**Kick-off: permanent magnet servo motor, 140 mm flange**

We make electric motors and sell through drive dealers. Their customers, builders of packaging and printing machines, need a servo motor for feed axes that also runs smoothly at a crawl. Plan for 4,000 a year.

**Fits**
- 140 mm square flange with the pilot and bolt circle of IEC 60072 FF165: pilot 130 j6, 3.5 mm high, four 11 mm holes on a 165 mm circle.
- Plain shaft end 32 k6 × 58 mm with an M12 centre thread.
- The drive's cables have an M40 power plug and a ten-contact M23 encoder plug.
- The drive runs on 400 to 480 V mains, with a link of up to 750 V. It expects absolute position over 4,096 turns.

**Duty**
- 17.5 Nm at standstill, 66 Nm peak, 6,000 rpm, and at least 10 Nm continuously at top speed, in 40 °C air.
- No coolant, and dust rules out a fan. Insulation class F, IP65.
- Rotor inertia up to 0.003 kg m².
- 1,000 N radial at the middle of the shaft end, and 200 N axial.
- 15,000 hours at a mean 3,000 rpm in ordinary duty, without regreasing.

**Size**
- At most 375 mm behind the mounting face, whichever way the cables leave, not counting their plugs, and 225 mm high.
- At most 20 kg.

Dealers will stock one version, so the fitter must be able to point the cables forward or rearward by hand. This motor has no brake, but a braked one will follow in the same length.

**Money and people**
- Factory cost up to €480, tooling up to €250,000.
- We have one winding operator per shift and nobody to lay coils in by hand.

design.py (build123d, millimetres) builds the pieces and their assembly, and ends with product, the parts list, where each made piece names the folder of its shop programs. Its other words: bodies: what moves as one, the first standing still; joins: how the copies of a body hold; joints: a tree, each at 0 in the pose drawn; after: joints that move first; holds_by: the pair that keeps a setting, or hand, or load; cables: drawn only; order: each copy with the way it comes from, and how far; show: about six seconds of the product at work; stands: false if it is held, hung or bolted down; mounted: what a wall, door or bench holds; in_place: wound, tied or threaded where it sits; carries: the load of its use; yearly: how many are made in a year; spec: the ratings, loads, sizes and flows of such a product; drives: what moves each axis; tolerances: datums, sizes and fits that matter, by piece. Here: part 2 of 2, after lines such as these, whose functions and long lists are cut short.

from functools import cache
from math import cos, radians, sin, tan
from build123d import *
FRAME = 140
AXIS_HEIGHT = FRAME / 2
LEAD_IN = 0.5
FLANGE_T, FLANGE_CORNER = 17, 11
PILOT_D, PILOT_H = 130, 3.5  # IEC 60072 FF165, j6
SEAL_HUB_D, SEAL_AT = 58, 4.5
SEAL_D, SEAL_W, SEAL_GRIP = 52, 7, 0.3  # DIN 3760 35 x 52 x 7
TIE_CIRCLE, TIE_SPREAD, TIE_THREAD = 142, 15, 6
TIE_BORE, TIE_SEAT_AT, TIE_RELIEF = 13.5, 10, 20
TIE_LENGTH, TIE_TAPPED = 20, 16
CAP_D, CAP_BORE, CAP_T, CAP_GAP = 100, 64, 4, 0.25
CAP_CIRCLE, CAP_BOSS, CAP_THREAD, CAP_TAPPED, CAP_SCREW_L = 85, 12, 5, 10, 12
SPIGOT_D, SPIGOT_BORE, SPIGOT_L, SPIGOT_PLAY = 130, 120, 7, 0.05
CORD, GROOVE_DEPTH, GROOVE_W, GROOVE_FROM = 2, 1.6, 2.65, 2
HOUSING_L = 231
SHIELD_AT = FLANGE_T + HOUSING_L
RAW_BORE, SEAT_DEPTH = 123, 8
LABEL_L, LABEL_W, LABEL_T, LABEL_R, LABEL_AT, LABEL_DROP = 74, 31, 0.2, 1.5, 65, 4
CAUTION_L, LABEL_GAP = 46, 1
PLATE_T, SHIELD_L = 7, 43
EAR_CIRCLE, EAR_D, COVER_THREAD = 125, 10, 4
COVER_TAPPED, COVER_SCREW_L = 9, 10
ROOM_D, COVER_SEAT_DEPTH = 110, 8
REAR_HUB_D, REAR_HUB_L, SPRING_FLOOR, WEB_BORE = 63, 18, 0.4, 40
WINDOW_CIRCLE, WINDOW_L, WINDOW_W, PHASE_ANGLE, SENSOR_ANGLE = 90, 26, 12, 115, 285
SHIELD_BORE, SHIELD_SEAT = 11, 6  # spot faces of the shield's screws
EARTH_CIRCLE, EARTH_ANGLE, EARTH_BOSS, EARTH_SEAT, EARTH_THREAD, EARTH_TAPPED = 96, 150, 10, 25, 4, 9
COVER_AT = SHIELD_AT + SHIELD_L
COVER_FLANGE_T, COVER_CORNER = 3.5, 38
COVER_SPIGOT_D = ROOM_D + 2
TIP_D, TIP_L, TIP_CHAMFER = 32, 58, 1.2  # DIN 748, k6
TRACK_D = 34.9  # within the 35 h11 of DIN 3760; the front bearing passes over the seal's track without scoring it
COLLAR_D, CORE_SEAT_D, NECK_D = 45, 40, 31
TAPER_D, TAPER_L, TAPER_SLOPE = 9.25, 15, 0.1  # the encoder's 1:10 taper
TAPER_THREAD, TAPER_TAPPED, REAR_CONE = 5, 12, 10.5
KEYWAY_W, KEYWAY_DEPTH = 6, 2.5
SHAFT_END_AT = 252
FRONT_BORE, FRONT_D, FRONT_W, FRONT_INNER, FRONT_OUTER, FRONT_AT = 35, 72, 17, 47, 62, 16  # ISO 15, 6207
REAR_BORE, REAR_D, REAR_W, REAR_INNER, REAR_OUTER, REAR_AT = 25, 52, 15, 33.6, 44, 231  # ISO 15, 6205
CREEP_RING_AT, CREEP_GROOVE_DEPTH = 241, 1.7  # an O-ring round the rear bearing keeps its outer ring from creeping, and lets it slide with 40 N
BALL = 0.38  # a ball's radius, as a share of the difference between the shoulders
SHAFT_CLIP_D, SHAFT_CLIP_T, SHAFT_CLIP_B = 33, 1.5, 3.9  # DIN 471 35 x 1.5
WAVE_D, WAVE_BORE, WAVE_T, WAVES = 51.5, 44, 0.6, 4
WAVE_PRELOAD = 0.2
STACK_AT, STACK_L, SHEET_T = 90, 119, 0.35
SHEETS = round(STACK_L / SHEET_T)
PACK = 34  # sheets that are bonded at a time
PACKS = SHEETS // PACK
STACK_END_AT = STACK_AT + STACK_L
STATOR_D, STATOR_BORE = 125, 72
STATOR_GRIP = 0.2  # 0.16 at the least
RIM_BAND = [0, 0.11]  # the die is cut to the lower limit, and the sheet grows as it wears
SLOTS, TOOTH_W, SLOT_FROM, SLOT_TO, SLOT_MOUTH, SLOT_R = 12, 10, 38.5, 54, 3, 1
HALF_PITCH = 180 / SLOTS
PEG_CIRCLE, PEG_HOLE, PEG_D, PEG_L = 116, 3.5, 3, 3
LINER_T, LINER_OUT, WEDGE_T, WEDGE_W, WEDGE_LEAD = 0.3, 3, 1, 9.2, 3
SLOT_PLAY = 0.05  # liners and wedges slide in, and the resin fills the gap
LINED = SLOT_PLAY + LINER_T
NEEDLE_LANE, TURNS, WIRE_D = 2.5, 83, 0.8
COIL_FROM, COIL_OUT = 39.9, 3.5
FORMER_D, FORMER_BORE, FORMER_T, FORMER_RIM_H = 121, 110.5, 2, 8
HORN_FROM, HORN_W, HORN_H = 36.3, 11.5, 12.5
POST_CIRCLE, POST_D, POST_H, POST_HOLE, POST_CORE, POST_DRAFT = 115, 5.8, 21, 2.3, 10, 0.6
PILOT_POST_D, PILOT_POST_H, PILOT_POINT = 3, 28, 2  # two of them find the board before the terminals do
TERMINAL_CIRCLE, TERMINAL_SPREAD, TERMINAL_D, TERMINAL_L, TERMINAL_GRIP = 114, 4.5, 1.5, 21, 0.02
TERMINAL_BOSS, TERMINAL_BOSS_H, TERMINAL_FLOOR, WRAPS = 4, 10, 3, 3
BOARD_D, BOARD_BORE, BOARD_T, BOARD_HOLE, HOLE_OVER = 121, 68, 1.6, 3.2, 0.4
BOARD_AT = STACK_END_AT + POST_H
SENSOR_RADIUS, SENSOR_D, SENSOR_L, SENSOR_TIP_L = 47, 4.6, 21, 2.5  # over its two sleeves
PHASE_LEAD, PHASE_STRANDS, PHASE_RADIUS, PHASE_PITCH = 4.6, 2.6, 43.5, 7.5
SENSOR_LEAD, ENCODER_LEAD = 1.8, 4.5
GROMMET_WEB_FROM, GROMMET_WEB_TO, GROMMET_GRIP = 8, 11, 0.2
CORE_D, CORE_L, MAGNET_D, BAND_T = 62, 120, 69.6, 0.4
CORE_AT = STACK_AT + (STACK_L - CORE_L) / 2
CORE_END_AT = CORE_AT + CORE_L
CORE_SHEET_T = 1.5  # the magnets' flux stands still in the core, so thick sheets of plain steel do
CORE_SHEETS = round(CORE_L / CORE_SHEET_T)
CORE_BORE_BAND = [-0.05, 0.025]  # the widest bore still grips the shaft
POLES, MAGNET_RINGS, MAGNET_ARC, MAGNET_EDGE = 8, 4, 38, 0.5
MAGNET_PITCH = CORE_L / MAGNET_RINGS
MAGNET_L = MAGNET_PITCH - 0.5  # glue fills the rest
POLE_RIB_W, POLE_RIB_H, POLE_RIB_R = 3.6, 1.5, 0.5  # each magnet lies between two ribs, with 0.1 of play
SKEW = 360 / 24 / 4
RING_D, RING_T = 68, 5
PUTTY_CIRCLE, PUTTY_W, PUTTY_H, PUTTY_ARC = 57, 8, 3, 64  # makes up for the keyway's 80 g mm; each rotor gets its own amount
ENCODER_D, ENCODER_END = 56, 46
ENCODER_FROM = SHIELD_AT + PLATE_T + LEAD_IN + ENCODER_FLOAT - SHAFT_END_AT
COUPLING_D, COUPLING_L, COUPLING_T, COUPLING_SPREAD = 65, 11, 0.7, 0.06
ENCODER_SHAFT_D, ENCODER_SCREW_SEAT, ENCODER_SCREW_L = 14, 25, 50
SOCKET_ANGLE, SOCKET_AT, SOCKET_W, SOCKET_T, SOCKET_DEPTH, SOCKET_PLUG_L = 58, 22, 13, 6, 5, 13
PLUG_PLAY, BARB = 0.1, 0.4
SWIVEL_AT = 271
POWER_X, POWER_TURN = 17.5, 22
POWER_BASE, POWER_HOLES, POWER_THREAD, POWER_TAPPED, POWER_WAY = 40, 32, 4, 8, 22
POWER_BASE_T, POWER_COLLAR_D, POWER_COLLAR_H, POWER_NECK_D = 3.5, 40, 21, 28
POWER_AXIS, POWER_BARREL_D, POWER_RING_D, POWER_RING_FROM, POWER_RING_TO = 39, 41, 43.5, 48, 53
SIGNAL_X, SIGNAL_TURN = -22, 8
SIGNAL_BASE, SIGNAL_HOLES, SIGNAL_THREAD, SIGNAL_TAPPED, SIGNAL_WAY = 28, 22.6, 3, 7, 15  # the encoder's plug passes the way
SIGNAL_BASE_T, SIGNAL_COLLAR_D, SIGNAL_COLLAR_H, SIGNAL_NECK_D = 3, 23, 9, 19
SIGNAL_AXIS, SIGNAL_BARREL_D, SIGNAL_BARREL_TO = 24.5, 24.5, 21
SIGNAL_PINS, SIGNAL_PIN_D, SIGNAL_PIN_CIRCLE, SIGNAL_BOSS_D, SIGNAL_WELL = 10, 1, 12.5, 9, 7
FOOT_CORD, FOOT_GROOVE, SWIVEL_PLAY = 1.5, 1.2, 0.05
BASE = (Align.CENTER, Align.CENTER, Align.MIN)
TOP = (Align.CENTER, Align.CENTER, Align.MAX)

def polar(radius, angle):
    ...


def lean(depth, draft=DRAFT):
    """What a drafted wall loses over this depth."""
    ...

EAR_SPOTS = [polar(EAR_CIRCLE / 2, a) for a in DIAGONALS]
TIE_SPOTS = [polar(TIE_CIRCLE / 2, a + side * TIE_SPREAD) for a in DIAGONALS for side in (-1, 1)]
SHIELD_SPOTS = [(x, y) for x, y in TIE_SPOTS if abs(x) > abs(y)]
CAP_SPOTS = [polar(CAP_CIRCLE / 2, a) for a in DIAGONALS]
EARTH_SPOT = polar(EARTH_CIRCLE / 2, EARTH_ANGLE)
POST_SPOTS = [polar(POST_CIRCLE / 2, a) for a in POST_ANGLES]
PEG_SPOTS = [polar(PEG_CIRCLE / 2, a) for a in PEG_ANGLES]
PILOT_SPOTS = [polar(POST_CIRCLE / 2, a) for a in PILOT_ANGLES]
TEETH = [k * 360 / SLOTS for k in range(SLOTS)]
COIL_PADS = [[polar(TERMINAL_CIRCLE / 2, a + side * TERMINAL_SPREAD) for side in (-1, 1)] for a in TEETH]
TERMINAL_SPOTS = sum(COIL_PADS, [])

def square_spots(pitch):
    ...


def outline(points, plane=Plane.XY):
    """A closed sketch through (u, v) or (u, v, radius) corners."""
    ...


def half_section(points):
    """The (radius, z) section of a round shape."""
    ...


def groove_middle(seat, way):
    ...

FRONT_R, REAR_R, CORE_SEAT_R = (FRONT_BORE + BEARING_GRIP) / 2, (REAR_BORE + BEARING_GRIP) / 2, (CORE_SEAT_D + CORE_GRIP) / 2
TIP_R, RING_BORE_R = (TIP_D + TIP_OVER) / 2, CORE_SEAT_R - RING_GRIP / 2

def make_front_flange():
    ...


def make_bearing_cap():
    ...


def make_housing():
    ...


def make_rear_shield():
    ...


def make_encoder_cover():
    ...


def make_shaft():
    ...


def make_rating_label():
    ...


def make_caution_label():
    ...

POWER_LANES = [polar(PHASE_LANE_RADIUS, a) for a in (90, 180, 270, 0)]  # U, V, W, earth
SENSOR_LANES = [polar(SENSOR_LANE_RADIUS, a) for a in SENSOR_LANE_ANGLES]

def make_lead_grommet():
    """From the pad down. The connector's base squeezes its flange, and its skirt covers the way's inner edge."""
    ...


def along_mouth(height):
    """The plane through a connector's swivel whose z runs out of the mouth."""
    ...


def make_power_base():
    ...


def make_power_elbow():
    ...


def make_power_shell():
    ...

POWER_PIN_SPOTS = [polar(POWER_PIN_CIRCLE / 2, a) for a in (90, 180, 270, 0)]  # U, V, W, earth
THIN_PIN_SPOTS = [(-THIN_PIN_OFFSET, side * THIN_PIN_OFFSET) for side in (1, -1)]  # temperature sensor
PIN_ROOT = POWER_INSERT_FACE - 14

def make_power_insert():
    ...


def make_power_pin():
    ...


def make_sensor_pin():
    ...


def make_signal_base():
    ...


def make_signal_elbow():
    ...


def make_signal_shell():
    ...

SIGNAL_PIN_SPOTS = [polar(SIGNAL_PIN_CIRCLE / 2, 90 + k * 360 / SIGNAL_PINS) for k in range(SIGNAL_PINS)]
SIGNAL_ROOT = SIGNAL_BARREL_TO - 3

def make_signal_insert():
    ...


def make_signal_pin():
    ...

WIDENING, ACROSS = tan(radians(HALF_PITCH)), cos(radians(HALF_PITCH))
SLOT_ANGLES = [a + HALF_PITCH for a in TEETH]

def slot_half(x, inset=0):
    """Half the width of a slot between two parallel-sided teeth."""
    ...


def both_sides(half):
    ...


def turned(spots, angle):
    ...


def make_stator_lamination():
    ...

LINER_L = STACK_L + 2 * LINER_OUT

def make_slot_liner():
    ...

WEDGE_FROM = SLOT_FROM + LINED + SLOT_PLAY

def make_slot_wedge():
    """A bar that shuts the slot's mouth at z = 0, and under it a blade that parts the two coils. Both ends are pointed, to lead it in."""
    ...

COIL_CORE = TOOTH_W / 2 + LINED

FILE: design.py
def coil_edge(x):
    """How far a coil reaches from the middle of its tooth."""
    return x * WIDENING - NEEDLE_LANE / 2 / ACROSS


def make_stator_coil():
    floor = SLOT_TO - LINED
    root, corner = turned([(floor, -slot_half(floor, LINED)), (floor, -NEEDLE_LANE / 2)], HALF_PITCH)
    side = outline([(COIL_FROM, COIL_CORE, 0.8), (*root, 0.8), (*corner, 0.8), (COIL_FROM, coil_edge(COIL_FROM), 0.8)])
    front, rear = -COIL_OUT, STACK_L + COIL_OUT
    wrap_at, wrap_bore = STACK_L + TERMINAL_BOSS_H + SLOT_PLAY, (TERMINAL_D + SLOT_PLAY) / 2
    with BuildPart() as coil:
        extrude(Pos(Z=front) * side, rear - front, dir=(0, 0, 1))
        mirror(about=Plane.XZ)
        revolve(Pos(Z=rear) * side, Axis((0, 0, rear), (1, 0, 0)), 180)
        revolve(Pos(Z=front) * side, Axis((0, 0, front), (-1, 0, 0)), 180)
        # Both ends, and their wraps round the terminals
        with Locations((0, 0, wrap_at)), Locations(*COIL_PADS[0]):
            with Locations((0, 0, WIRE_D)):
                Cylinder(WIRE_D / 2, TERMINAL_CIRCLE / 2 - corner[0], rotation=(0, -90, 0), align=BASE)
            Cylinder(wrap_bore + WIRE_D, WRAPS * WIRE_D, align=BASE)
            Cylinder(wrap_bore, WRAPS * WIRE_D, align=BASE, mode=Mode.SUBTRACT)
    return coil.part


def make_terminal_pin():
    r = TERMINAL_D / 2
    with BuildPart() as pin:
        revolve(half_section([(0, 0), (r / 2, 0), (r, r), (r, TERMINAL_L - r), (r / 2, TERMINAL_L), (0, TERMINAL_L)]), Axis.Z)
    return pin.part


def tooth_cap(radius, start, end):
    """A half-round bar on a tooth's end, over which the wire turns."""
    rise = COIL_OUT + LINED
    with BuildPart() as cap:
        with BuildSketch(Plane.YZ.offset(start)):
            with BuildLine():
                ThreePointArc((-radius, rise), (0, rise + radius), (radius, rise))
                Polyline((radius, rise), (radius, 0), (-radius, 0), (-radius, rise))
            make_face()
        extrude(amount=end - start)
    return cap.part


def make_coil_former():
    bore, horn = FORMER_BORE / 2, HORN_FROM + FORMER_T / 2
    with BuildPart() as former:
        revolve(half_section([(bore, 0), (FORMER_D / 2, 0), (FORMER_D / 2, FORMER_T), (bore + FORMER_T, FORMER_T, 0.4),
                              (bore + FORMER_T - lean(FORMER_RIM_H, 1), FORMER_RIM_H), (bore + lean(FORMER_RIM_H, 1), FORMER_RIM_H)]), Axis.Z)
        with BuildSketch():
            with PolarLocations(horn, SLOTS):
                Rectangle(FORMER_T, HORN_W)
        extrude(amount=HORN_H, taper=1)
        with PolarLocations(0, SLOTS):
            add(tooth_cap(TOOTH_W / 2, horn, bore + 0.4))
        with BuildSketch():
            with Locations(*POST_SPOTS):
                Circle(POST_D / 2 + lean(POST_H, POST_DRAFT))
        extrude(amount=POST_H, taper=POST_DRAFT)
        with Locations(*PILOT_SPOTS):
            r, shank = PILOT_POST_D / 2, PILOT_POST_H - PILOT_POINT
            Cone(r + lean(POST_H, POST_DRAFT), r - lean(shank - POST_H, POST_DRAFT), shank, align=BASE)
            with Locations((0, 0, shank)):
                Cone(r - lean(shank - POST_H, POST_DRAFT), r / 2, PILOT_POINT, align=BASE)
        with Locations(*TERMINAL_SPOTS):
            Cone(TERMINAL_BOSS / 2 + lean(TERMINAL_BOSS_H, 1), TERMINAL_BOSS / 2, TERMINAL_BOSS_H, align=BASE)
            with Locations((0, 0, TERMINAL_FLOOR)):
                Cylinder((TERMINAL_D - TERMINAL_GRIP) / 2, TERMINAL_BOSS_H, align=BASE, mode=Mode.SUBTRACT)
        with Locations(*PEG_SPOTS):
            Cone(PEG_D / 2 - lean(PEG_L, 2), PEG_D / 2, PEG_L, align=TOP)
        # Caps and posts are cored from below
        with BuildPart(mode=Mode.SUBTRACT):
            with BuildSketch():
                with PolarLocations((horn + bore) / 2 + 0.4, SLOTS):
                    Rectangle(bore - horn - FORMER_T, TOOTH_W)
            extrude(amount=TOOTH_W, taper=1)
            with BuildPart(mode=Mode.INTERSECT):
                with PolarLocations(0, SLOTS):
                    add(tooth_cap(TOOTH_W / 2 - FORMER_T, horn, bore + 1))
        with Locations(*POST_SPOTS):
            Cone(POST_D / 2 - 1.2, POST_D / 2 - 1.2 - lean(POST_CORE, 1), POST_CORE, align=BASE, mode=Mode.SUBTRACT)
            with Locations((0, 0, POST_H)):
                Cone(POST_HOLE / 2 - 0.05, POST_HOLE / 2 + 0.05, POST_H - POST_CORE, align=TOP, mode=Mode.SUBTRACT)
    return former.part


PHASE_PADS = turned([(PHASE_RADIUS, side * PHASE_PITCH) for side in (1, -1, 0)], PHASE_ANGLE)  # U, V, W
SENSOR_SPOT, SENSOR_HOLE = polar(SENSOR_RADIUS, SENSOR_ANGLE), SENSOR_D + HOLE_OVER


def make_winding_board():
    with BuildPart() as board:
        with BuildSketch():
            Circle(BOARD_D / 2)
            Circle(BOARD_BORE / 2, mode=Mode.SUBTRACT)
            for spots, hole in ((POST_SPOTS + PILOT_SPOTS, BOARD_HOLE), (TERMINAL_SPOTS, TERMINAL_D + HOLE_OVER),
                                (PHASE_PADS, PHASE_STRANDS + HOLE_OVER), ([SENSOR_SPOT], SENSOR_HOLE)):
                with Locations(*spots):
                    Circle(hole / 2, mode=Mode.SUBTRACT)
        extrude(amount=BOARD_T)
    return board.part


def make_temperature_sensor():
    """Stands through a bare hole in the board, with its flat tip in the lane between two coil heads. No conductor of it is open."""
    r, tip = SENSOR_D / 2, NEEDLE_LANE / 2 - SLOT_PLAY / 2
    with BuildPart() as sensor:
        extrude(outline(both_sides([(0, tip, 0.2), (SENSOR_TIP_L, tip), (3 * SENSOR_TIP_L, r + 0.1), (SENSOR_L, r + 0.1)]),
                        Plane((0, 0, 0), x_dir=(0, 0, 1), z_dir=(1, 0, 0))), SENSOR_D, both=True)
        Cylinder(r, SENSOR_L, align=BASE, mode=Mode.INTERSECT)
    return sensor.part


# ---- Rotor
TONGUE_W, TONGUE_H, TONGUE_R = KEYWAY_W - 0.1, KEYWAY_DEPTH - 0.5, 0.8
POLE_RIB_ANGLE = SKEW + 180 / POLES


def make_rotor_lamination():
    with BuildPart() as sheet:
        with BuildSketch() as rim:
            Circle(CORE_D / 2)
            with PolarLocations(CORE_D / 2, POLES, POLE_RIB_ANGLE):
                RectangleRounded(2 * POLE_RIB_H, POLE_RIB_W, POLE_RIB_R)
            fillet(rim.vertices().group_by(lambda corner: round(Vector(corner).length, 2))[0], POLE_RIB_R)
            Circle(CORE_SEAT_D / 2, mode=Mode.SUBTRACT)
            with Locations((0, CORE_SEAT_D / 2)):
                RectangleRounded(TONGUE_W, 2 * TONGUE_H, TONGUE_R)
        extrude(amount=CORE_SHEET_T)
    return sheet.part


RING_OUTSIDE = [(RING_D / 2 - LEAD_IN, RING_T), (RING_D / 2, RING_T - LEAD_IN), (RING_D / 2, 0)]
RING_BORE = [(RING_BORE_R + LEAD_IN, RING_T), (RING_BORE_R, RING_T - LEAD_IN), (RING_BORE_R, 0)]


def make_rotor_end_ring():
    with BuildPart() as ring:
        revolve(half_section(RING_OUTSIDE + RING_BORE[::-1]), Axis.Z)
    return ring.part


def make_rotor_magnet():
    with BuildPart() as magnet:
        revolve(Rot(Z=-MAGNET_ARC / 2) * half_section([(CORE_D / 2, 0), (MAGNET_D / 2, 0), (MAGNET_D / 2, MAGNET_L), (CORE_D / 2, MAGNET_L)]), Axis.Z,
                MAGNET_ARC)
        chamfer(magnet.edges().filter_by(Axis.Z), MAGNET_EDGE)
    return magnet.part


def make_magnet_band():
    with BuildPart() as band:
        with BuildSketch():
            Circle(MAGNET_D / 2 + BAND_T)
            Circle(MAGNET_D / 2, mode=Mode.SUBTRACT)
        extrude(amount=CORE_L)
    return band.part


def make_balancing_putty():
    inner, outer = (PUTTY_CIRCLE - PUTTY_W) / 2, (PUTTY_CIRCLE + PUTTY_W) / 2
    with BuildPart() as putty:
        revolve(Rot(Z=90 - PUTTY_ARC / 2) * half_section([(inner, 0), (outer, 0), (outer, PUTTY_H, 2), (inner, PUTTY_H, 2)]), Axis.Z, PUTTY_ARC)
    return putty.part


# ---- Bearings, rings and seals
def inner_ring(bore, shoulder, outer, width):
    with BuildPart() as ring:
        revolve(half_section([(bore / 2, 0, 1), (shoulder / 2, 0), (shoulder / 2, width), (bore / 2, width, 1)]), Axis.Z)
        with Locations((0, 0, width / 2)):
            Torus((shoulder + outer) / 4, BALL * (outer - shoulder) + 0.03, mode=Mode.SUBTRACT)
    return ring.part


def outer_ring(diameter, shoulder, inner, width):
    """With the row of balls and both shields, which stand back from the faces."""
    lip, back = inner / 2 + 0.1, 0.7
    with BuildPart() as ring:
        revolve(half_section([(diameter / 2, 0, 1), (diameter / 2, width, 1), (shoulder / 2, width), (shoulder / 2, width - back),
                              (lip, width - back), (lip, back), (shoulder / 2, back), (shoulder / 2, 0)]), Axis.Z)
        with Locations((0, 0, width / 2)):
            Torus((shoulder + inner) / 4, BALL * (shoulder - inner))
    return ring.part


def make_front_bearing_inner_ring():
    return inner_ring(FRONT_BORE, FRONT_INNER, FRONT_OUTER, FRONT_W)


def make_front_bearing_outer_ring():
    return outer_ring(FRONT_D, FRONT_OUTER, FRONT_INNER, FRONT_W)


def make_rear_bearing_inner_ring():
    return inner_ring(REAR_BORE, REAR_INNER, REAR_OUTER, REAR_W)


def make_rear_bearing_outer_ring():
    return outer_ring(REAR_D, REAR_OUTER, REAR_INNER, REAR_W)


def make_shaft_retaining_ring():
    r, eye = SHAFT_CLIP_D / 2, 2.8
    eyes = [polar(r + eye - 0.2, 90 + side * 13) for side in (-1, 1)]
    with BuildPart() as clip:
        with BuildSketch():
            with Locations((0, -SHAFT_CLIP_B / 5)):
                Circle(r + SHAFT_CLIP_B * 4 / 5)
            with Locations(*eyes):
                Circle(eye)
                Circle(1.25, mode=Mode.SUBTRACT)
            Circle(r, mode=Mode.SUBTRACT)
            Rectangle(4, SHAFT_CLIP_D, align=(Align.CENTER, Align.MIN), mode=Mode.SUBTRACT)
        extrude(amount=SHAFT_CLIP_T)
    return clip.part


def make_wave_spring():
    """Presses the rear bearing's outer ring toward the front."""
    room = SHIELD_AT + SPRING_FLOOR - REAR_AT - REAR_W
    swing = (room + 2 * WAVE_PRELOAD - WAVE_T) / 2
    rims = [Edge.make_spline([(*polar(d / 2, a), swing * (1 + cos(radians(WAVES * a))) - WAVE_PRELOAD) for a in range(0, 360, 5)],
                             periodic=True) for d in (WAVE_BORE, WAVE_D)]
    with BuildPart() as spring:
        add(Solid.extrude(Face.make_surface_from_curves(*rims), (0, 0, WAVE_T)))
    return spring.part


LIP_R, GARTER_R, GARTER_D, GARTER_AT = FRONT_BORE / 2, FRONT_BORE / 2 + 2.6, 1.6, 1.8


def make_shaft_seal():
    r = (SEAL_D + SEAL_GRIP) / 2
    with BuildPart() as seal:
        revolve(half_section([(r, 0), (r, SEAL_W - 1), (r - LEAD_IN, SEAL_W), (LIP_R + 1, SEAL_W), (LIP_R + 1, 3.5), (LIP_R - 0.2, 2),
                              (LIP_R + 0.8, 0.5), (GARTER_R - GARTER_D / 2, 0.5), (GARTER_R - GARTER_D / 2, 3), (GARTER_R, SEAL_W - 2, 0.5),
                              (r - 2, SEAL_W - 2, 0.5), (r - 1.5, 0)]), Axis.Z)
    return seal.part


def torus(radius, cord):
    with BuildPart() as ring:
        Torus(radius, cord / 2)
    return ring.part


def make_seal_garter():
    return torus(GARTER_R, GARTER_D)


def make_spigot_o_ring():
    return torus((SPIGOT_D - CORD) / 2, CORD)


def make_cover_o_ring():
    return torus((COVER_SPIGOT_D - CORD) / 2, CORD)


def make_bearing_o_ring():
    return torus((REAR_D + CORD) / 2, CORD)


def make_power_o_ring():
    return torus(POWER_WAY / 2 + 3, FOOT_CORD)


def make_signal_o_ring():
    return torus(SIGNAL_WAY / 2 + 3, FOOT_CORD)


# ---- Encoder and earth
ENCODER_SHAFT_END = ENCODER_SCREW_SEAT + 8
SOCKET_FLOOR = ENCODER_D / 2 - SOCKET_DEPTH
SOCKET = Rot(Z=SOCKET_ANGLE) * Plane((SOCKET_FLOOR, 0, SOCKET_AT), x_dir=(0, 0, 1), z_dir=(1, 0, 0)).location


def keyed(width, length):
    """A rectangle with one corner cut, so that a plug fits one way only."""
    u, v = width / 2, length / 2
    return outline([(u, v - 1.5), (u - 1.5, v), (-u, v), (-u, -v), (u, -v)])


def barb(face, at):
    """A detent on the +x face, with its lead-in below and a ramp of 45 degrees above, so that a pull frees the plug."""
    high = BARB + PLUG_PLAY
    return outline([(face, at - 2.5), (face + high, at - high - 0.3), (face + high, at - high), (face, at)], Plane.XZ)


def make_encoder_body():
    r, ring, bore, back = ENCODER_D / 2, COUPLING_D / 2 - COUPLING_T, ENCODER_SHAFT_D / 2 + 0.05, ENCODER_FROM + COUPLING_L
    with BuildPart() as body:
        revolve(half_section([(bore, ENCODER_FROM), (ring, ENCODER_FROM), (ring, back), (r, back), (r, ENCODER_END, 2), (5, ENCODER_END),
                              (5, ENCODER_SHAFT_END + 0.05), (bore, ENCODER_SHAFT_END + 0.05)]), Axis.Z)
        with Locations((0, -(ring + r) / 2, back)):
            Cylinder(1.8, 2.5, align=BASE)  # the screw that spreads the ring
        extrude(SOCKET * keyed(SOCKET_T, SOCKET_W), 2 * SOCKET_DEPTH, mode=Mode.SUBTRACT)
        with Locations(SOCKET * Pos(SOCKET_T / 2, 0, SOCKET_DEPTH - 1.5)):
            Box(2, 3.4, 3, align=TOP, mode=Mode.SUBTRACT)
    return body.part


def make_encoder_coupling():
    """The expanding ring of spring strip, spread in the shield's bore."""
    r, bore = (COUPLING_D + COUPLING_SPREAD) / 2, COUPLING_D / 2 - COUPLING_T
    with BuildPart() as ring:
        revolve(half_section([(bore, 0), (r - COUPLING_T / 2, 0), (r, LEAD_IN), (r, COUPLING_L), (bore, COUPLING_L)]), Axis.Z)
        with Locations((0, -r, 0)):
            Box(1.5, 4 * COUPLING_T, COUPLING_L, align=BASE, mode=Mode.SUBTRACT)
    return ring.part


def make_encoder_shaft():
    r, hole, grip = ENCODER_SHAFT_D / 2, TAPER_THREAD / 2 + 0.15, TAPER_L - 1
    with BuildPart() as shaft:
        revolve(half_section([(hole, -grip), ((TAPER_D - TAPER_SLOPE * grip) / 2, -grip), ((TAPER_D + 2 * TAPER_SLOPE) / 2, 2), (r, 2),
                              (r, ENCODER_SHAFT_END), (4.5, ENCODER_SHAFT_END), (4.5, ENCODER_SCREW_SEAT), (hole, ENCODER_SCREW_SEAT)]), Axis.Z)
    return shaft.part


def make_encoder_plug():
    with BuildPart() as body:
        extrude(keyed(SOCKET_T - 2 * PLUG_PLAY, SOCKET_W - 2 * PLUG_PLAY), SOCKET_PLUG_L)
        extrude(barb(SOCKET_T / 2 - PLUG_PLAY, SOCKET_DEPTH - 1.5), 1.5, both=True)
    return body.part


LUG_D, LUG_T, LUG_L, LUG_BARREL = 8, 1, 14, 5.6  # DIN 46234 4-6
WASHER_D, WASHER_T = 8, 0.5


def make_earth_lug():
    with BuildPart() as lug:
        with BuildSketch():
            Circle(LUG_D / 2)
            Rectangle(LUG_L, LUG_BARREL - 2, align=(Align.MIN, Align.CENTER))
            Circle(EARTH_THREAD / 2 + 0.15, mode=Mode.SUBTRACT)
        extrude(amount=LUG_T)
        with BuildSketch(Plane.YZ.offset(LUG_L)):
            with Locations((0, LUG_BARREL / 2 + 0.1)):
                Circle(LUG_BARREL / 2)
                Circle(LUG_BARREL / 2 - LUG_T, mode=Mode.SUBTRACT)
        extrude(amount=-LUG_BARREL)
    return lug.part


def make_earth_lock_washer():
    with BuildPart() as washer:
        with BuildSketch():
            Circle(WASHER_D / 2)
            Circle(EARTH_THREAD / 2 + 0.15, mode=Mode.SUBTRACT)
        extrude(amount=WASHER_T)
    return washer.part


# ---- Screws
CAP_HEADS = {3: (5.5, 2.5), 4: (7, 3), 5: (8.5, 4), 6: (10, 5)}  # ISO 4762: head and key
CONNECTOR_SCREW_L = {POWER_THREAD: 10, SIGNAL_THREAD: 8}
BOARD_SCREW_D, BOARD_SCREW_L, EARTH_SCREW_L = 2.9, 9.5, 8


def cap_screw(d, length):
    head, key = CAP_HEADS[d]
    with BuildPart() as screw:
        revolve(half_section([(0, -length), (0.4 * d, -length), (d / 2, 0.1 * d - length), (d / 2, 0), (head / 2, 0), (head / 2, 0.9 * d),
                              (0.45 * head, d), (0, d)]), Axis.Z)
        with BuildSketch(Plane.XY.offset(d)):
            RegularPolygon(key / 2, 6, major_radius=False)
        extrude(amount=-0.55 * d, mode=Mode.SUBTRACT)
    return screw.part


def pan_screw(d, length, head, high, tip):
    with BuildPart() as screw:
        revolve(half_section([(0, -length), (tip / 2, -length), (d / 2, d - tip - length), (d / 2, 0), (head / 2, 0), (head / 2, high, high / 2),
                              (0, high)]), Axis.Z)
        with BuildSketch(Plane.XY.offset(high)):
            Rectangle(d, d / 5)
            Rectangle(d / 5, d)
        extrude(amount=-high / 2, mode=Mode.SUBTRACT)
    return screw.part


def make_tie_screw():
    return cap_screw(TIE_THREAD, TIE_LENGTH)


def make_bearing_cap_screw():
    return cap_screw(CAP_THREAD, CAP_SCREW_L)


def make_cover_screw():
    return cap_screw(COVER_THREAD, COVER_SCREW_L)


def make_signal_connector_screw():
    return cap_screw(SIGNAL_THREAD, CONNECTOR_SCREW_L[SIGNAL_THREAD])


def make_encoder_screw():
    return cap_screw(TAPER_THREAD, ENCODER_SCREW_L)


def make_earth_screw():
    return pan_screw(EARTH_THREAD, EARTH_SCREW_L, 8, 3.1, 3.4)


def make_board_screw():
    return pan_screw(BOARD_SCREW_D, BOARD_SCREW_L, 5.5, 2.4, 0.6)


def station(at, turn=0):
    """The place on the motor's axis, this far behind the mounting face."""
    return Plane((0, at, AXIS_HEIGHT), x_dir=(-1, 0, 0), z_dir=(0, 1, 0)).location * Rot(Z=turn)


FLIP = Rot(Y=180)
POWER_FOOT, SIGNAL_FOOT = Pos(POWER_X, SWIVEL_AT, FRAME), Pos(SIGNAL_X, SWIVEL_AT, FRAME)
POWER_ELBOW, SIGNAL_ELBOW = POWER_FOOT * Rot(Z=POWER_TURN), SIGNAL_FOOT * Rot(Z=SIGNAL_TURN)
POWER_FACE, SIGNAL_FACE = POWER_ELBOW * along_mouth(POWER_AXIS).location, SIGNAL_ELBOW * along_mouth(SIGNAL_AXIS).location

BOARD_TOP = BOARD_AT + BOARD_T
SENSOR_SEAT = station(STACK_END_AT + LINER_OUT, SENSOR_ANGLE) * Pos(SENSOR_RADIUS, 0)
LUG_SEAT = station(SHIELD_AT + EARTH_SEAT) * Pos(EARTH_SPOT) * Rot(Z=EARTH_ANGLE - 110)
LABEL_SEAT = Plane((FRAME / 2, LABEL_AT, AXIS_HEIGHT - LABEL_DROP), x_dir=(0, 1, 0), z_dir=(1, 0, 0)).location
CORE_SEATS = [station(CORE_AT + k * CORE_SHEET_T) if k < CORE_SHEETS / 2 else station(CORE_AT + (k + 1) * CORE_SHEET_T) * FLIP
              for k in range(CORE_SHEETS)]
MAGNET_SEATS = [station(CORE_AT + (k + 0.5) * MAGNET_PITCH - MAGNET_L / 2, (SKEW if k < MAGNET_RINGS / 2 else -SKEW) + p * 360 / POLES)
                for k in range(MAGNET_RINGS) for p in range(POLES)]  # north and south outward in turn
WEDGE_SEAT = Plane((WEDGE_FROM, 0, STACK_L / 2), x_dir=(0, 0, 1), z_dir=(-1, 0, 0)).location

if __name__ == "__main__":
    stator_sheet, rotor_sheet = make_stator_lamination(), make_rotor_lamination()
    liner, wedge, coil, former, terminal = make_slot_liner(), make_slot_wedge(), make_stator_coil(), make_coil_former(), make_terminal_pin()
    magnet, end_ring, putty, spigot_ring = make_rotor_magnet(), make_rotor_end_ring(), make_balancing_putty(), make_spigot_o_ring()
    tie_screw, cover_screw, signal_screw, board_screw = make_tie_screw(), make_cover_screw(), make_signal_connector_screw(), make_board_screw()
    power_pin, sensor_pin, signal_pin, clamp_screw = make_power_pin(), make_sensor_pin(), make_signal_pin(), make_bearing_cap_screw()
    assembly = Compound(children=[
        station(FLANGE_T) * make_housing(),  # Housing-1
        station(0) * make_front_flange(),  # Front flange-1
        station(SHIELD_AT) * make_rear_shield(),  # Rear shield-1
        station(COVER_AT) * make_encoder_cover(),  # Encoder cover-1
        LABEL_SEAT * make_rating_label(),  # Rating label-1
        LABEL_SEAT * Pos((LABEL_L + CAUTION_L) / 2 + LABEL_GAP, 0) * make_caution_label(),  # Caution label-1
        *[station(TIE_SEAT_AT) * Pos(spot) * FLIP * tie_screw for spot in TIE_SPOTS],  # Flange screw, thread lock
        *[station(SHIELD_AT + SHIELD_SEAT) * Pos(spot) * tie_screw for spot in SHIELD_SPOTS],  # Shield screw, thread lock
        *[station(COVER_AT + COVER_FLANGE_T) * Pos(spot) * cover_screw for spot in EAR_SPOTS],  # Cover screw, thread lock
        station(groove_middle(FLANGE_T, 1)) * spigot_ring,  # Spigot O-ring-1
        station(groove_middle(SHIELD_AT, -1)) * spigot_ring,  # Spigot O-ring-2
        station(groove_middle(COVER_AT, -1)) * make_cover_o_ring(),  # Cover O-ring-1
        *[station(STACK_AT + k * SHEET_T) * stator_sheet for k in range(SHEETS)],  # Stator lamination
        *[station(STACK_AT - LINER_OUT, a) * liner for a in SLOT_ANGLES],  # Slot liner
        *[station(STACK_AT, a) * WEDGE_SEAT * wedge for a in SLOT_ANGLES],  # Slot wedge
        station(STACK_AT) * FLIP * former,  # Coil former-1
        station(STACK_END_AT) * former,  # Coil former-2
        *[station(STACK_END_AT + TERMINAL_FLOOR) * Pos(spot) * terminal for spot in TERMINAL_SPOTS],  # Terminal pin
        *[station(STACK_AT, a) * coil for a in TEETH],  # Stator coil
        station(BOARD_AT) * make_winding_board(),  # Winding board-1
        *[station(BOARD_TOP) * Pos(spot) * board_screw for spot in POST_SPOTS],  # Board screw
        SENSOR_SEAT * make_temperature_sensor(),  # Temperature sensor-1
        station(0) * make_shaft(),  # Shaft-1
        *[seat * rotor_sheet for seat in CORE_SEATS],  # Rotor lamination
        station(CORE_AT) * FLIP * end_ring,  # Rotor end ring-1
        station(CORE_END_AT) * end_ring,  # Rotor end ring-2
        *[seat * magnet for seat in MAGNET_SEATS],  # Rotor magnet
        station(CORE_AT) * make_magnet_band(),  # Magnet band-1
        station(CORE_AT - RING_T) * FLIP * putty,  # Balancing putty-1
        station(CORE_END_AT + RING_T) * putty,  # Balancing putty-2
        station(FRONT_AT) * make_front_bearing_inner_ring(),  # Front bearing inner ring-1
        station(FRONT_AT) * make_front_bearing_outer_ring(),  # Front bearing outer ring-1
        station(FRONT_AT - SHAFT_CLIP_T) * make_shaft_retaining_ring(),  # Shaft retaining ring-1
        station(FRONT_AT + FRONT_W) * make_bearing_cap(),  # Bearing cap-1
        *[station(FRONT_AT + FRONT_W + CAP_T) * Pos(spot) * clamp_screw for spot in CAP_SPOTS],  # Bearing cap screw, thread lock
        station(SEAL_AT) * make_shaft_seal(),  # Shaft seal-1
        station(SEAL_AT + GARTER_AT) * make_seal_garter(),  # Seal garter-1
        station(REAR_AT) * make_rear_bearing_inner_ring(),  # Rear bearing inner ring-1
        station(REAR_AT) * make_rear_bearing_outer_ring(),  # Rear bearing outer ring-1
        station(CREEP_RING_AT) * make_bearing_o_ring(),  # Bearing O-ring-1
        station(REAR_AT + REAR_W) * make_wave_spring(),  # Wave spring-1
        station(SHAFT_END_AT) * make_encoder_body(),  # Encoder body-1
        station(SHAFT_END_AT + ENCODER_FROM) * make_encoder_coupling(),  # Encoder coupling-1
        station(SHAFT_END_AT) * make_encoder_shaft(),  # Encoder shaft-1
        station(SHAFT_END_AT + ENCODER_SCREW_SEAT) * make_encoder_screw(),  # Encoder screw, thread lock-1
        station(SHAFT_END_AT) * SOCKET * make_encoder_plug(),  # Encoder plug-1
        LUG_SEAT * make_earth_lug(),  # Earth lug-1
        LUG_SEAT * Pos(Z=LUG_T) * make_earth_lock_washer(),  # Earth lock washer-1
        LUG_SEAT * Pos(Z=LUG_T + WASHER_T) * make_earth_screw(),  # Earth screw-1
        POWER_ELBOW * make_lead_grommet(),  # Lead grommet-1
        POWER_FOOT * Pos(Z=FOOT_GROOVE / 2) * make_power_o_ring(),  # Power connector O-ring-1
        POWER_FOOT * make_power_base(),  # Power connector base-1
        POWER_ELBOW * make_power_elbow(),  # Power connector elbow-1
        POWER_FACE * make_power_shell(),  # Power connector shell-1
        POWER_FACE * make_power_insert(),  # Power connector insert-1
        *[POWER_FACE * Pos(spot) * power_pin for spot in POWER_PIN_SPOTS],  # Power pin
        *[POWER_FACE * Pos(spot) * sensor_pin for spot in THIN_PIN_SPOTS],  # Sensor pin
        *[POWER_FOOT * Pos(*spot, POWER_BASE_T) * cover_screw for spot in square_spots(POWER_HOLES)],  # Power connector screw, thread lock
        SIGNAL_FOOT * Pos(Z=FOOT_GROOVE / 2) * make_signal_o_ring(),  # Signal connector O-ring-1
        SIGNAL_FOOT * make_signal_base(),  # Signal connector base-1
        SIGNAL_ELBOW * make_signal_elbow(),  # Signal connector elbow-1
        SIGNAL_FACE * make_signal_shell(),  # Signal connector shell-1
        SIGNAL_FACE * make_signal_insert(),  # Signal connector insert-1
        *[SIGNAL_FACE * Pos(spot) * signal_pin for spot in SIGNAL_PIN_SPOTS],  # Signal pin
        *[SIGNAL_FOOT * Pos(*spot, SIGNAL_BASE_T) * signal_screw for spot in square_spots(SIGNAL_HOLES)],  # Signal connector screw, thread lock
    ])


def copies(name, count, first=1):
    return [f"{name}-{k}" for k in range(first, first + count)]

def put(names, way, travel):
    return {"put": [names] if isinstance(names, str) else names, "from": way, "travel": travel}


def stacked(sheets):
    return [{"put": sheets[:1]}, *[put(sheet, REAR, 1) for sheet in sheets[1:]]]


def made(name, material, finish, **more):
    return {name: {"folder": name.lower().replace(" ", "_"), "material": material, "finish": finish, **more}}


def bought(name, what, finish, material=None, grams=None, **more):
    return {name: {"bought": what, "finish": finish, **({"material": material} if material else {}), **({"grams": grams} if grams else {}), **more}}


def fit(diameter, z, size, position=None):
    """The tolerance of a round seat on a piece's axis."""
    return {"at": [diameter / 2, 0, z], "size": size, **({"position": position} if position else {})}


def via(body, place, spot=(0, 0, 0), heading=(0, 0, 1)):
    """A point of a lead's way, given in the frame of a piece."""
    at = (place * Pos(spot)).position
    return [body, list(at), list(((place * Pos(spot) * Pos(heading)).position - at).normalized())]


def power_lead(d, finish, start, lane, pin, aside=0):
    """From its start up through its hole in the grommet and the swivel, to the back of its pin."""
    bend = 3.5 * PHASE_LEAD
    return {"d": d, "finish": finish, "through": [
        *start, via("frame", POWER_ELBOW, (*lane, -GROMMET_WEB_TO)), via("frame", POWER_ELBOW, (*lane, -GROMMET_WEB_FROM)),
        via("power connector", POWER_ELBOW, (lane[0] + aside, lane[1], POWER_AXIS + pin[1] - bend)),
        via("power connector", POWER_FACE, (*pin, bend - lane[1])), via("power connector", POWER_FACE, (*pin, PIN_ROOT))]}


def round_encoder(radius, at):
    """Through the sensor's window, and half a turn round the encoder to the pad."""
    return [via("frame", station(SHIELD_AT + PLATE_T, SENSOR_ANGLE), (radius + 3, 0, 0)),
            *[via("frame", station(at, angle), (radius, 0, 0), (0, -1, 0)) for angle in (255, 210, 165, 135)]]


# Winding: the drive's bridge, M40 pins U, V, W (70 A), three 4 mm2 leads soldered into the board, four coils a phase, star point on the board.
# Earth: M40 earth pin, 4 mm2 lead, ring lug on a screw of its own in the shield.
# Temperature sensor: the drive's 2 mA input, two thin M40 pins, the sensor's own two PTFE leads, each in a sleeve: reinforced insulation throughout.
# Encoder: the drive's encoder input, M23 pins, one screened lead of ten cores, encoder plug.
# The motor has no brake, fan, fuse or stop circuit. The drive trips on the sensor at 150 C, and its I2t model, with the figures stored in the
# encoder, guards all three phases in a stall. At the peak the leads carry 17 A/mm2, half of what the coils do.
# The 4 mm2 leads have silicone under a glass braid, for 1000 V and 180 C. All end in crimped pins that latch into the M40's keyed insert.
PAD_ENTRY = 10
CABLES = [
    *[power_lead(PHASE_LEAD, colour, [via("frame", station(at), (*pad, 0)) for at in (BOARD_TOP, SHIELD_AT + 2)], lane, pin)
      for colour, pad, lane, pin in zip(("brown rubber", "black rubber", "grey rubber"), PHASE_PADS, POWER_LANES, POWER_PIN_SPOTS)],
    power_lead(PHASE_LEAD, "green rubber", [via("frame", LUG_SEAT, (LUG_L - 1, 0, LUG_BARREL / 2 + 0.1), (1, 0, 0))], POWER_LANES[3],
               POWER_PIN_SPOTS[3]),
    *[power_lead(SENSOR_LEAD, colour, [via("frame", SENSOR_SEAT, (side * SENSOR_D / 4, 0, SENSOR_L)), *round_encoder(40 + side, SWIVEL_AT + 10)],
                 lane, pin, -2)
      for colour, side, lane, pin in zip(("red rubber", "blue rubber"), (1, -1), SENSOR_LANES, THIN_PIN_SPOTS)],
    {"d": ENCODER_LEAD, "finish": "grey rubber", "through": [
        via("frame", station(SHAFT_END_AT) * SOCKET, (0, 0, SOCKET_PLUG_L)), via("frame", SIGNAL_FOOT, (0, 0, -PAD_ENTRY)), via("frame", SIGNAL_FOOT),
        via("signal connector", SIGNAL_ELBOW, (0, 0, SIGNAL_AXIS - SIGNAL_ROOT)), via("signal connector", SIGNAL_FACE, (0, 0, SIGNAL_ROOT))]},
]

FRONT, REAR, ABOVE = [0, -1, 0], [0, 1, 0], [0, 0, 1]
STATOR_SHEETS, ROTOR_SHEETS = copies("Stator lamination", SHEETS), copies("Rotor lamination", CORE_SHEETS)
COILS, LINERS, WEDGES = copies("Stator coil", SLOTS), copies("Slot liner", SLOTS), copies("Slot wedge", SLOTS)
TERMINALS, MAGNETS = copies("Terminal pin", len(TERMINAL_SPOTS)), copies("Rotor magnet", POLES * MAGNET_RINGS)
POWER_SWIVEL = ["Power connector elbow-1", "Power connector shell-1", "Power connector insert-1", *copies("Power pin", len(POWER_PIN_SPOTS)),
                *copies("Sensor pin", len(THIN_PIN_SPOTS))]
SIGNAL_SWIVEL = ["Signal connector elbow-1", "Signal connector shell-1", "Signal connector insert-1", *copies("Signal pin", SIGNAL_PINS)]
POWER_UNIT = "M40 angled swivel power receptacle with friction swivel, 630 V 70 A"
SIGNAL_UNIT = "M23 angled swivel signal receptacle with friction swivel, 10 poles"
ENCODER_UNIT = "optical absolute multiturn encoder 56 mm, 2048 periods, 4096 turns, taper shaft, expanding ring"
GREASE = "polyurea ester grease"  # filled for life, -40 to 160 C
FRONT_BEARING, SEAL_UNIT = f"deep groove ball bearing 6207-2Z C3 35x72x17, {GREASE}", "radial shaft seal DIN 3760 35x52x7 FKM"
REAR_BEARING = f"deep groove ball bearing 6205-2Z C3 25x52x15, {GREASE}"
SOCKET_WAY = via("frame", station(SHAFT_END_AT) * SOCKET)[2]

product = {
    "name": "Permanent magnet servo motor, 140 mm flange",
    "yearly": 4000,
    "pieces": {
        **made("Housing", "aluminium 6063-T6", "#232425 paint"),
        **made("Front flange", "aluminium A356", "aluminium"),
        **made("Rear shield", "aluminium A356", "#232425 paint"),
        **made("Encoder cover", "aluminium A380", "#232425 paint"),
        **made("Rating label", "PET", "white plastic"),
        **made("Caution label", "PET", "white plastic"),
        **made("Bearing cap", "structural steel S355", "zinc steel"),
        **made("Lead grommet", "silicone", "#b5482f rubber"),
        **made("Stator lamination", "electrical steel M270-35A", "steel"),
        **made("Slot liner", "PPSU", "#efe6c8 plastic", flexible=True),
        **made("Slot wedge", "PPS-GF40", "#6b5638 plastic"),
        **made("Coil former", "PPS-GF40", "#6b5638 plastic"),
        **made("Winding board", "FR4", "green"),
        **made("Shaft", "steel C45", "steel"),
        **made("Rotor lamination", "steel DC01", "steel"),
        **made("Rotor end ring", "stainless steel 303", "stainless steel"),
        **bought("Stator coil", f"enamelled copper wire {WIRE_D} mm class 200, {TURNS} turns wound on the tooth, set in resin", "copper", "copper",
                 125),
        **bought("Terminal pin", f"tinned solder pin {TERMINAL_D} x {TERMINAL_L}, knurled foot", "tin", "phosphor bronze", 0.3),
        **bought("Rotor magnet", "NdFeB N38UH arc magnet R34.8 x R31 x 29.5, nickel plated", "nickel", "NdFeB", 18.3),
        **bought("Magnet band", "glass fibre banding tape with epoxy, wound under tension", "#d8cf9a plastic", "glass fibre", 20),
        **bought("Balancing putty", "epoxy balancing putty", "#3d6fb0 plastic", "epoxy", 1.6),
        **bought("Temperature sensor", "KTY84-130 silicon temperature sensor in two aramid shrink caps, with two leads, tested at 4 kV",
                 "white plastic", "aramid", 0.7),
        **bought("Front bearing inner ring", FRONT_BEARING, "steel", "bearing steel 100Cr6", 90),
        **bought("Front bearing outer ring", FRONT_BEARING, "steel", "bearing steel 100Cr6", 200),
        **bought("Rear bearing inner ring", REAR_BEARING, "steel", "bearing steel 100Cr6", 40),
        **bought("Rear bearing outer ring", REAR_BEARING, "steel", "bearing steel 100Cr6", 90),
        **bought("Shaft retaining ring", "circlip DIN 471 35x1.5", "blackened steel", "spring steel", 4, flexible=True),
        **bought("Wave spring", "wave spring 51.5x44x0.6 for 52 mm bearings, 4 waves, free height 3.6, 142 N at 2.4", "blackened steel",
                 "spring steel", 2.6, flexible=True),
        **bought("Shaft seal", SEAL_UNIT, "#3a2a26 rubber", "rubber FKM", 12),
        **bought("Seal garter", SEAL_UNIT, "stainless steel", "stainless steel 304", 1),
        **bought("Spigot O-ring", f"ORING {SPIGOT_D - 2 * CORD}x{CORD}", "black rubber", "rubber FKM"),
        **bought("Cover O-ring", f"ORING {COVER_SPIGOT_D - 2 * CORD}x{CORD}", "black rubber", "rubber FKM"),
        **bought("Bearing O-ring", f"ORING {REAR_D}x{CORD}", "black rubber", "rubber FKM"),
        **bought("Power connector O-ring", f"ORING {POWER_WAY + 6 - FOOT_CORD}x{FOOT_CORD}", "black rubber", "rubber FKM"),
        **bought("Signal connector O-ring", f"ORING {SIGNAL_WAY + 6 - FOOT_CORD}x{FOOT_CORD}", "black rubber", "rubber FKM"),
        **bought("Encoder body", ENCODER_UNIT, "aluminium", "aluminium", 200),
        **bought("Encoder coupling", ENCODER_UNIT, "stainless steel", "stainless spring steel 301", 12, flexible=True),
        **bought("Encoder shaft", ENCODER_UNIT, "steel", "steel", 40),
        **bought("Encoder plug", "keyed crimp plug with detent, 12 poles, pitch 2", "black plastic", "PA6-GF30 V0", 2),
        **bought("Earth lug", "ring terminal DIN 46234 4-6", "tin", "copper", 1.4),
        **bought("Earth lock washer", "serrated lock washer DIN 6798 A4", "zinc steel", "spring steel", 0.14),
        **bought("Power connector base", POWER_UNIT, "#232425 paint", "zinc", 70),
        **bought("Power connector elbow", POWER_UNIT, "#232425 paint", "zinc", 190),
        **bought("Power connector shell", POWER_UNIT, "nickel", "brass", 18),
        **bought("Power connector insert", POWER_UNIT, "black plastic", "PA6-GF30 V0", 18),
        **bought("Power pin", POWER_UNIT, "gold", "brass", 2.5),
        **bought("Sensor pin", POWER_UNIT, "gold", "brass", 0.8),
        **bought("Signal connector base", SIGNAL_UNIT, "#232425 paint", "zinc", 18),
        **bought("Signal connector elbow", SIGNAL_UNIT, "#232425 paint", "zinc", 70),
        **bought("Signal connector shell", SIGNAL_UNIT, "nickel", "brass", 14),
        **bought("Signal connector insert", SIGNAL_UNIT, "light grey plastic", "PA6-GF30 V0", 5),
        **bought("Signal pin", SIGNAL_UNIT, "gold", "brass", 0.1),
        **bought("Flange screw, thread lock", f"ISO4762 M{TIE_THREAD}x{TIE_LENGTH}", "blackened steel"),
        **bought("Shield screw, thread lock", f"ISO4762 M{TIE_THREAD}x{TIE_LENGTH}", "blackened steel"),
        **bought("Bearing cap screw, thread lock", f"ISO4762 M{CAP_THREAD}x{CAP_SCREW_L}", "blackened steel"),
        **bought("Cover screw, thread lock", f"ISO4762 M{COVER_THREAD}x{COVER_SCREW_L}", "blackened steel"),
        **bought("Power connector screw, thread lock", f"ISO4762 M{COVER_THREAD}x{COVER_SCREW_L}", "blackened steel"),
        **bought("Signal connector screw, thread lock", f"ISO4762 M{SIGNAL_THREAD}x{CONNECTOR_SCREW_L[SIGNAL_THREAD]}", "blackened steel"),
        **bought("Encoder screw, thread lock", f"ISO4762 M{TAPER_THREAD}x{ENCODER_SCREW_L}", "zinc steel"),
        **bought("Earth screw", f"ISO7045 M{EARTH_THREAD}x{EARTH_SCREW_L}", "zinc steel"),
        **bought("Board screw", f"TAPPING {BOARD_SCREW_D}x{BOARD_SCREW_L}", "zinc steel"),
    },
    "bodies": {
        "frame": ["Housing-1"],
        "rotor": ["Shaft-1", *ROTOR_SHEETS, *MAGNETS, *copies("Rotor end ring", 2), "Magnet band-1", *copies("Balancing putty", 2),
                  "Front bearing inner ring-1", "Shaft retaining ring-1", "Rear bearing inner ring-1", "Encoder shaft-1",
                  "Encoder screw, thread lock-1"],
        "power connector": POWER_SWIVEL,
        "signal connector": SIGNAL_SWIVEL,
    },
    "joins": [
        *[[a, b, "glue"] for stack in (STATOR_SHEETS, ROTOR_SHEETS) for a, b in zip(stack, stack[1:])],
        *[[name, "Housing-1", "press"] for name in STATOR_SHEETS],
        *[[sheet, "Shaft-1", "press"] for sheet in ROTOR_SHEETS],
        ["Coil former-1", STATOR_SHEETS[0], "glue"], ["Coil former-2", STATOR_SHEETS[-1], "glue"],
        *[[name, STATOR_SHEETS[SHEETS // 2], "glue"] for name in LINERS],
        *[[name, liner_copy, "glue"] for names in (COILS, WEDGES) for name, liner_copy in zip(names, LINERS)],
        *[[name, "Coil former-2", "press"] for name in TERMINALS],
        *[[name, other, "solder"] for k, name in enumerate(TERMINALS) for other in (COILS[k // 2], "Winding board-1")],
        *[["Temperature sensor-1", COILS[SENSOR_ANGLE * SLOTS // 360 + side], "glue"] for side in (0, 1)],
        ["Encoder plug-1", "Encoder body-1", "snap"], ["Lead grommet-1", "Rear shield-1", "press"],
        *[[name, "Shaft-1", "press"] for name in (*copies("Rotor end ring", 2), "Front bearing inner ring-1", "Rear bearing inner ring-1")],
        *[[name, "Magnet band-1", "glue"] for name in MAGNETS],
        *[[name, ROTOR_SHEETS[(2 * (k // POLES) + 1) * CORE_SHEETS // MAGNET_RINGS // 2], "glue"] for k, name in enumerate(MAGNETS)],
        ["Balancing putty-1", "Rotor end ring-1", "glue"], ["Balancing putty-2", "Rotor end ring-2", "glue"],
        ["Shaft retaining ring-1", "Shaft-1", "snap"], ["Shaft seal-1", "Front flange-1", "press"], ["Encoder coupling-1", "Rear shield-1", "clamp"],
        ["Rating label-1", "Housing-1", "glue"], ["Caution label-1", "Housing-1", "glue"],
    ],
    "joints": [
        {"name": "shaft", "type": "hinge", "on": "frame", "moves": "rotor", "at": [0, FRONT_AT + FRONT_W / 2, AXIS_HEIGHT], "axis": REAR},
        # Each elbow turns 240 degrees between stops inside its receptacle; the other elbow is first turned out of its way
        {"name": "power swivel", "type": "hinge", "on": "frame", "moves": "power connector", "at": [POWER_X, SWIVEL_AT, FRAME], "axis": ABOVE,
         "range": [-52, 188], "after": {"signal swivel": -90}, "holds_by": ["Power connector base-1", "Power connector elbow-1"]},
        {"name": "signal swivel", "type": "hinge", "on": "frame", "moves": "signal connector", "at": [SIGNAL_X, SWIVEL_AT, FRAME], "axis": ABOVE,
         "range": [-218, 22], "after": {"power swivel": 70}, "holds_by": ["Signal connector base-1", "Signal connector elbow-1"]},
    ],
    # Warm, the winding gives 1.2 Nm/A: 17.5 Nm at 14.7 A with 185 W in the copper, and 66 Nm at 69 A. The iron takes 55 W at 3,000 rpm and 155 W at
    # 6,000. Skin and flange shed 4.5 W/K, so "rated", the standstill torque, warms the winding by 60 K. At class F's 100 K it lasts up to
    # 4,000 rpm, and falls to 12 Nm at 6,000.
    # Cold, 6,000 rpm take 463 V; a regulated 750 V link gives 530. On plain 400 V mains the drive weakens the field above 5,000 rpm.
    "drives": [{"joint": "shaft", "by": ["Stator coil-1", "Magnet band-1"], "rated": 17.5, "peak": 66, "speed": 6000 * 6, "brake": False}],
    "cables": CABLES,
    "order": [
        *[{"group": f"pack {k + 1}", "steps": stacked(STATOR_SHEETS[k * PACK:(k + 1) * PACK])} for k in range(PACKS)],
        *stacked([f"@pack {k + 1}" for k in range(PACKS)]),
        put(LINERS, REAR, LINER_L + 5), put("Coil former-1", FRONT, 10), put("Coil former-2", REAR, 10), put(TERMINALS, REAR, 15),
        {"put": COILS, "in_place": "wound"}, put(WEDGES, REAR, LINER_L + 20),
        put("Winding board-1", REAR, 20), put(copies("Board screw", len(POST_SPOTS)), REAR, 15), put("Temperature sensor-1", REAR, 25),
        # The phase leads are soldered in, and the stator is tested and set in resin; then the housing is heated and shrunk onto it
        put("Housing-1", FRONT, 180),
        {"group": "flange", "steps": [
            {"put": ["Front flange-1"]}, put(["Front bearing inner ring-1", "Front bearing outer ring-1"], REAR, 30), put("Bearing cap-1", REAR, 10),
            put(copies("Bearing cap screw, thread lock", len(CAP_SPOTS)), REAR, 20), put("Spigot O-ring-1", REAR, 25)]},
        {"group": "front core", "steps": stacked(ROTOR_SHEETS[:CORE_SHEETS // 2])},
        {"group": "rear core", "steps": stacked(ROTOR_SHEETS[CORE_SHEETS // 2:])},
        {"group": "rotor", "steps": [
            {"put": ["Shaft-1"]}, put("Rotor end ring-1", REAR, 170), put("@front core", REAR, 165), put("@rear core", REAR, 105),
            put("Rotor end ring-2", REAR, 45),
            *[put(name, via("rotor", seat, heading=(1, 0, 0))[2], 10) for name, seat in zip(MAGNETS, MAGNET_SEATS)],
            {"put": ["Magnet band-1"], "in_place": "wound"}, put("Balancing putty-1", FRONT, 5), put("Balancing putty-2", REAR, 5),
            put("@flange", FRONT, 105), put("Shaft retaining ring-1", FRONT, 80),
            put(["Rear bearing inner ring-1", "Rear bearing outer ring-1"], REAR, 25)]},
        put("@rotor", FRONT, 240),
        put(copies("Flange screw, thread lock", len(TIE_SPOTS)), FRONT, 35),
        put(["Shaft seal-1", "Seal garter-1"], FRONT, 75),
        {"group": "shield", "steps": [
            {"put": ["Rear shield-1"]}, put("Spigot O-ring-2", FRONT, 20), put("Wave spring-1", FRONT, 22), put("Bearing O-ring-1", FRONT, 15)]},
        put("@shield", REAR, 30),  # the leads pass through its windows
        put(copies("Shield screw, thread lock", len(SHIELD_SPOTS)), REAR, 60),
        put("Lead grommet-1", ABOVE, 25),  # threaded over the leads, whose pins are then crimped on
        put(["Power connector O-ring-1", "Signal connector O-ring-1"], ABOVE, 5),
        put("Signal connector base-1", ABOVE, 20), put(copies("Signal connector screw, thread lock", 4), ABOVE, 25),
        put("Power connector base-1", ABOVE, 20), put(copies("Power connector screw, thread lock", 4), ABOVE, 35),
        put(SIGNAL_SWIVEL, ABOVE, 25), put(POWER_SWIVEL, ABOVE, 50),
        put("Earth lug-1", REAR, 35), put("Earth lock washer-1", REAR, 35), put("Earth screw-1", REAR, 40),
        put(["Encoder body-1", "Encoder coupling-1", "Encoder shaft-1"], REAR, 60), put("Encoder screw, thread lock-1", REAR, 75),
        put("Encoder plug-1", SOCKET_WAY, 7),
        {"group": "cover", "steps": [{"put": ["Encoder cover-1"]}, put("Cover O-ring-1", FRONT, 10)]},
        put("@cover", REAR, 20),
        put(copies("Cover screw, thread lock", len(EAR_SPOTS)), REAR, 30),
        put(["Rating label-1", "Caution label-1"], [1, 0, 0], 5),
    ],
    "show": [{"move": {"power swivel": 70}, "seconds": 0.8}, {"move": {"signal swivel": -100}, "seconds": 0.7},
             {"move": {"shaft": 1080}, "seconds": 2}, {"move": {"shaft": 990}, "seconds": 0.4}, {"move": {"shaft": 0}, "seconds": 1.5},
             {"move": {"signal swivel": 0, "power swivel": 0}, "seconds": 0.8}],
    "tolerances": {
        "Front flange": {"datums": [[0, PILOT_D / 2 + 2, 0], [PILOT_D / 2, 0, -PILOT_H / 2]], "features": [
            fit(PILOT_D, -PILOT_H / 2, [-0.011, 0.014]), fit(FRONT_D, FRONT_AT + FRONT_W / 2, [-0.015, 0.004], 0.04),  # j6 and K6
            fit(SEAL_D, SEAL_AT + SEAL_W / 2, "H8"), fit(SPIGOT_D - SPIGOT_PLAY, FLANGE_T + 1, "h7", 0.04)]},
        "Housing": {"datums": [[0, SPIGOT_D / 2 + 2, 0], [SPIGOT_D / 2, 0, SEAT_DEPTH / 2]], "features": [
            fit(SPIGOT_D, SEAT_DEPTH / 2, "H7"), fit(SPIGOT_D, HOUSING_L - SEAT_DEPTH / 2, "H7", 0.05),
            fit(STATOR_D, STACK_AT + STACK_L / 2 - FLANGE_T, "H7", 0.04)]},
        "Rear shield": {"datums": [[0, SPIGOT_D / 2 + 2, 0], [(SPIGOT_D - SPIGOT_PLAY) / 2, 0, -1]], "features": [
            fit(SPIGOT_D - SPIGOT_PLAY, -1, "h7"), fit(REAR_D, REAR_AT + REAR_W / 3 - SHIELD_AT, "H6", 0.02),
            fit(COVER_SPIGOT_D, SHIELD_L - COVER_SEAT_DEPTH / 2, "H7")]},
        "Encoder cover": {"features": [fit(COVER_SPIGOT_D - SPIGOT_PLAY, -1, "h7")]},
        # The shaft end is k6, +0.002 to +0.018
        "Shaft": {"features": [fit(2 * TIP_R, -TIP_L / 2, "js6", 0.025), fit(2 * FRONT_R, FRONT_AT + FRONT_W / 2, "js5"),
                               fit(2 * CORE_SEAT_R, CORE_AT + CORE_L / 2, "js5"), fit(2 * REAR_R, REAR_AT + REAR_W / 2, "js5", 0.015),
                               fit(TRACK_D, SEAL_AT + SEAL_W / 2, "h8")]},
        "Stator lamination": {"features": [fit(STATOR_D + STATOR_GRIP, SHEET_T / 2, RIM_BAND)]},
        "Rotor lamination": {"features": [fit(CORE_SEAT_D, CORE_SHEET_T / 2, CORE_BORE_BAND)]},
        "Rotor end ring": {"features": [fit(2 * RING_BORE_R, RING_T / 2, "H7")]},
    },
    "stands": False,
    "mounted": ["Front flange-1"],
    "carries": [{"on": ["Shaft-1"], "newtons": 1000}],
    "spec": {"grams": 18000, "size": [140, 370, 202], "volts": 400, "ip": 65, "rpm": 6000,
             "mates": [["Front flange-1", "PCD 165"], ["Shaft-1", "M12"]],
             "loads": [{"on": "Shaft-1", "newtons": 200, "way": REAR, "at": [0, -TIP_L, AXIS_HEIGHT]}, {"joint": "shaft", "newton_metres": 66}]},
}
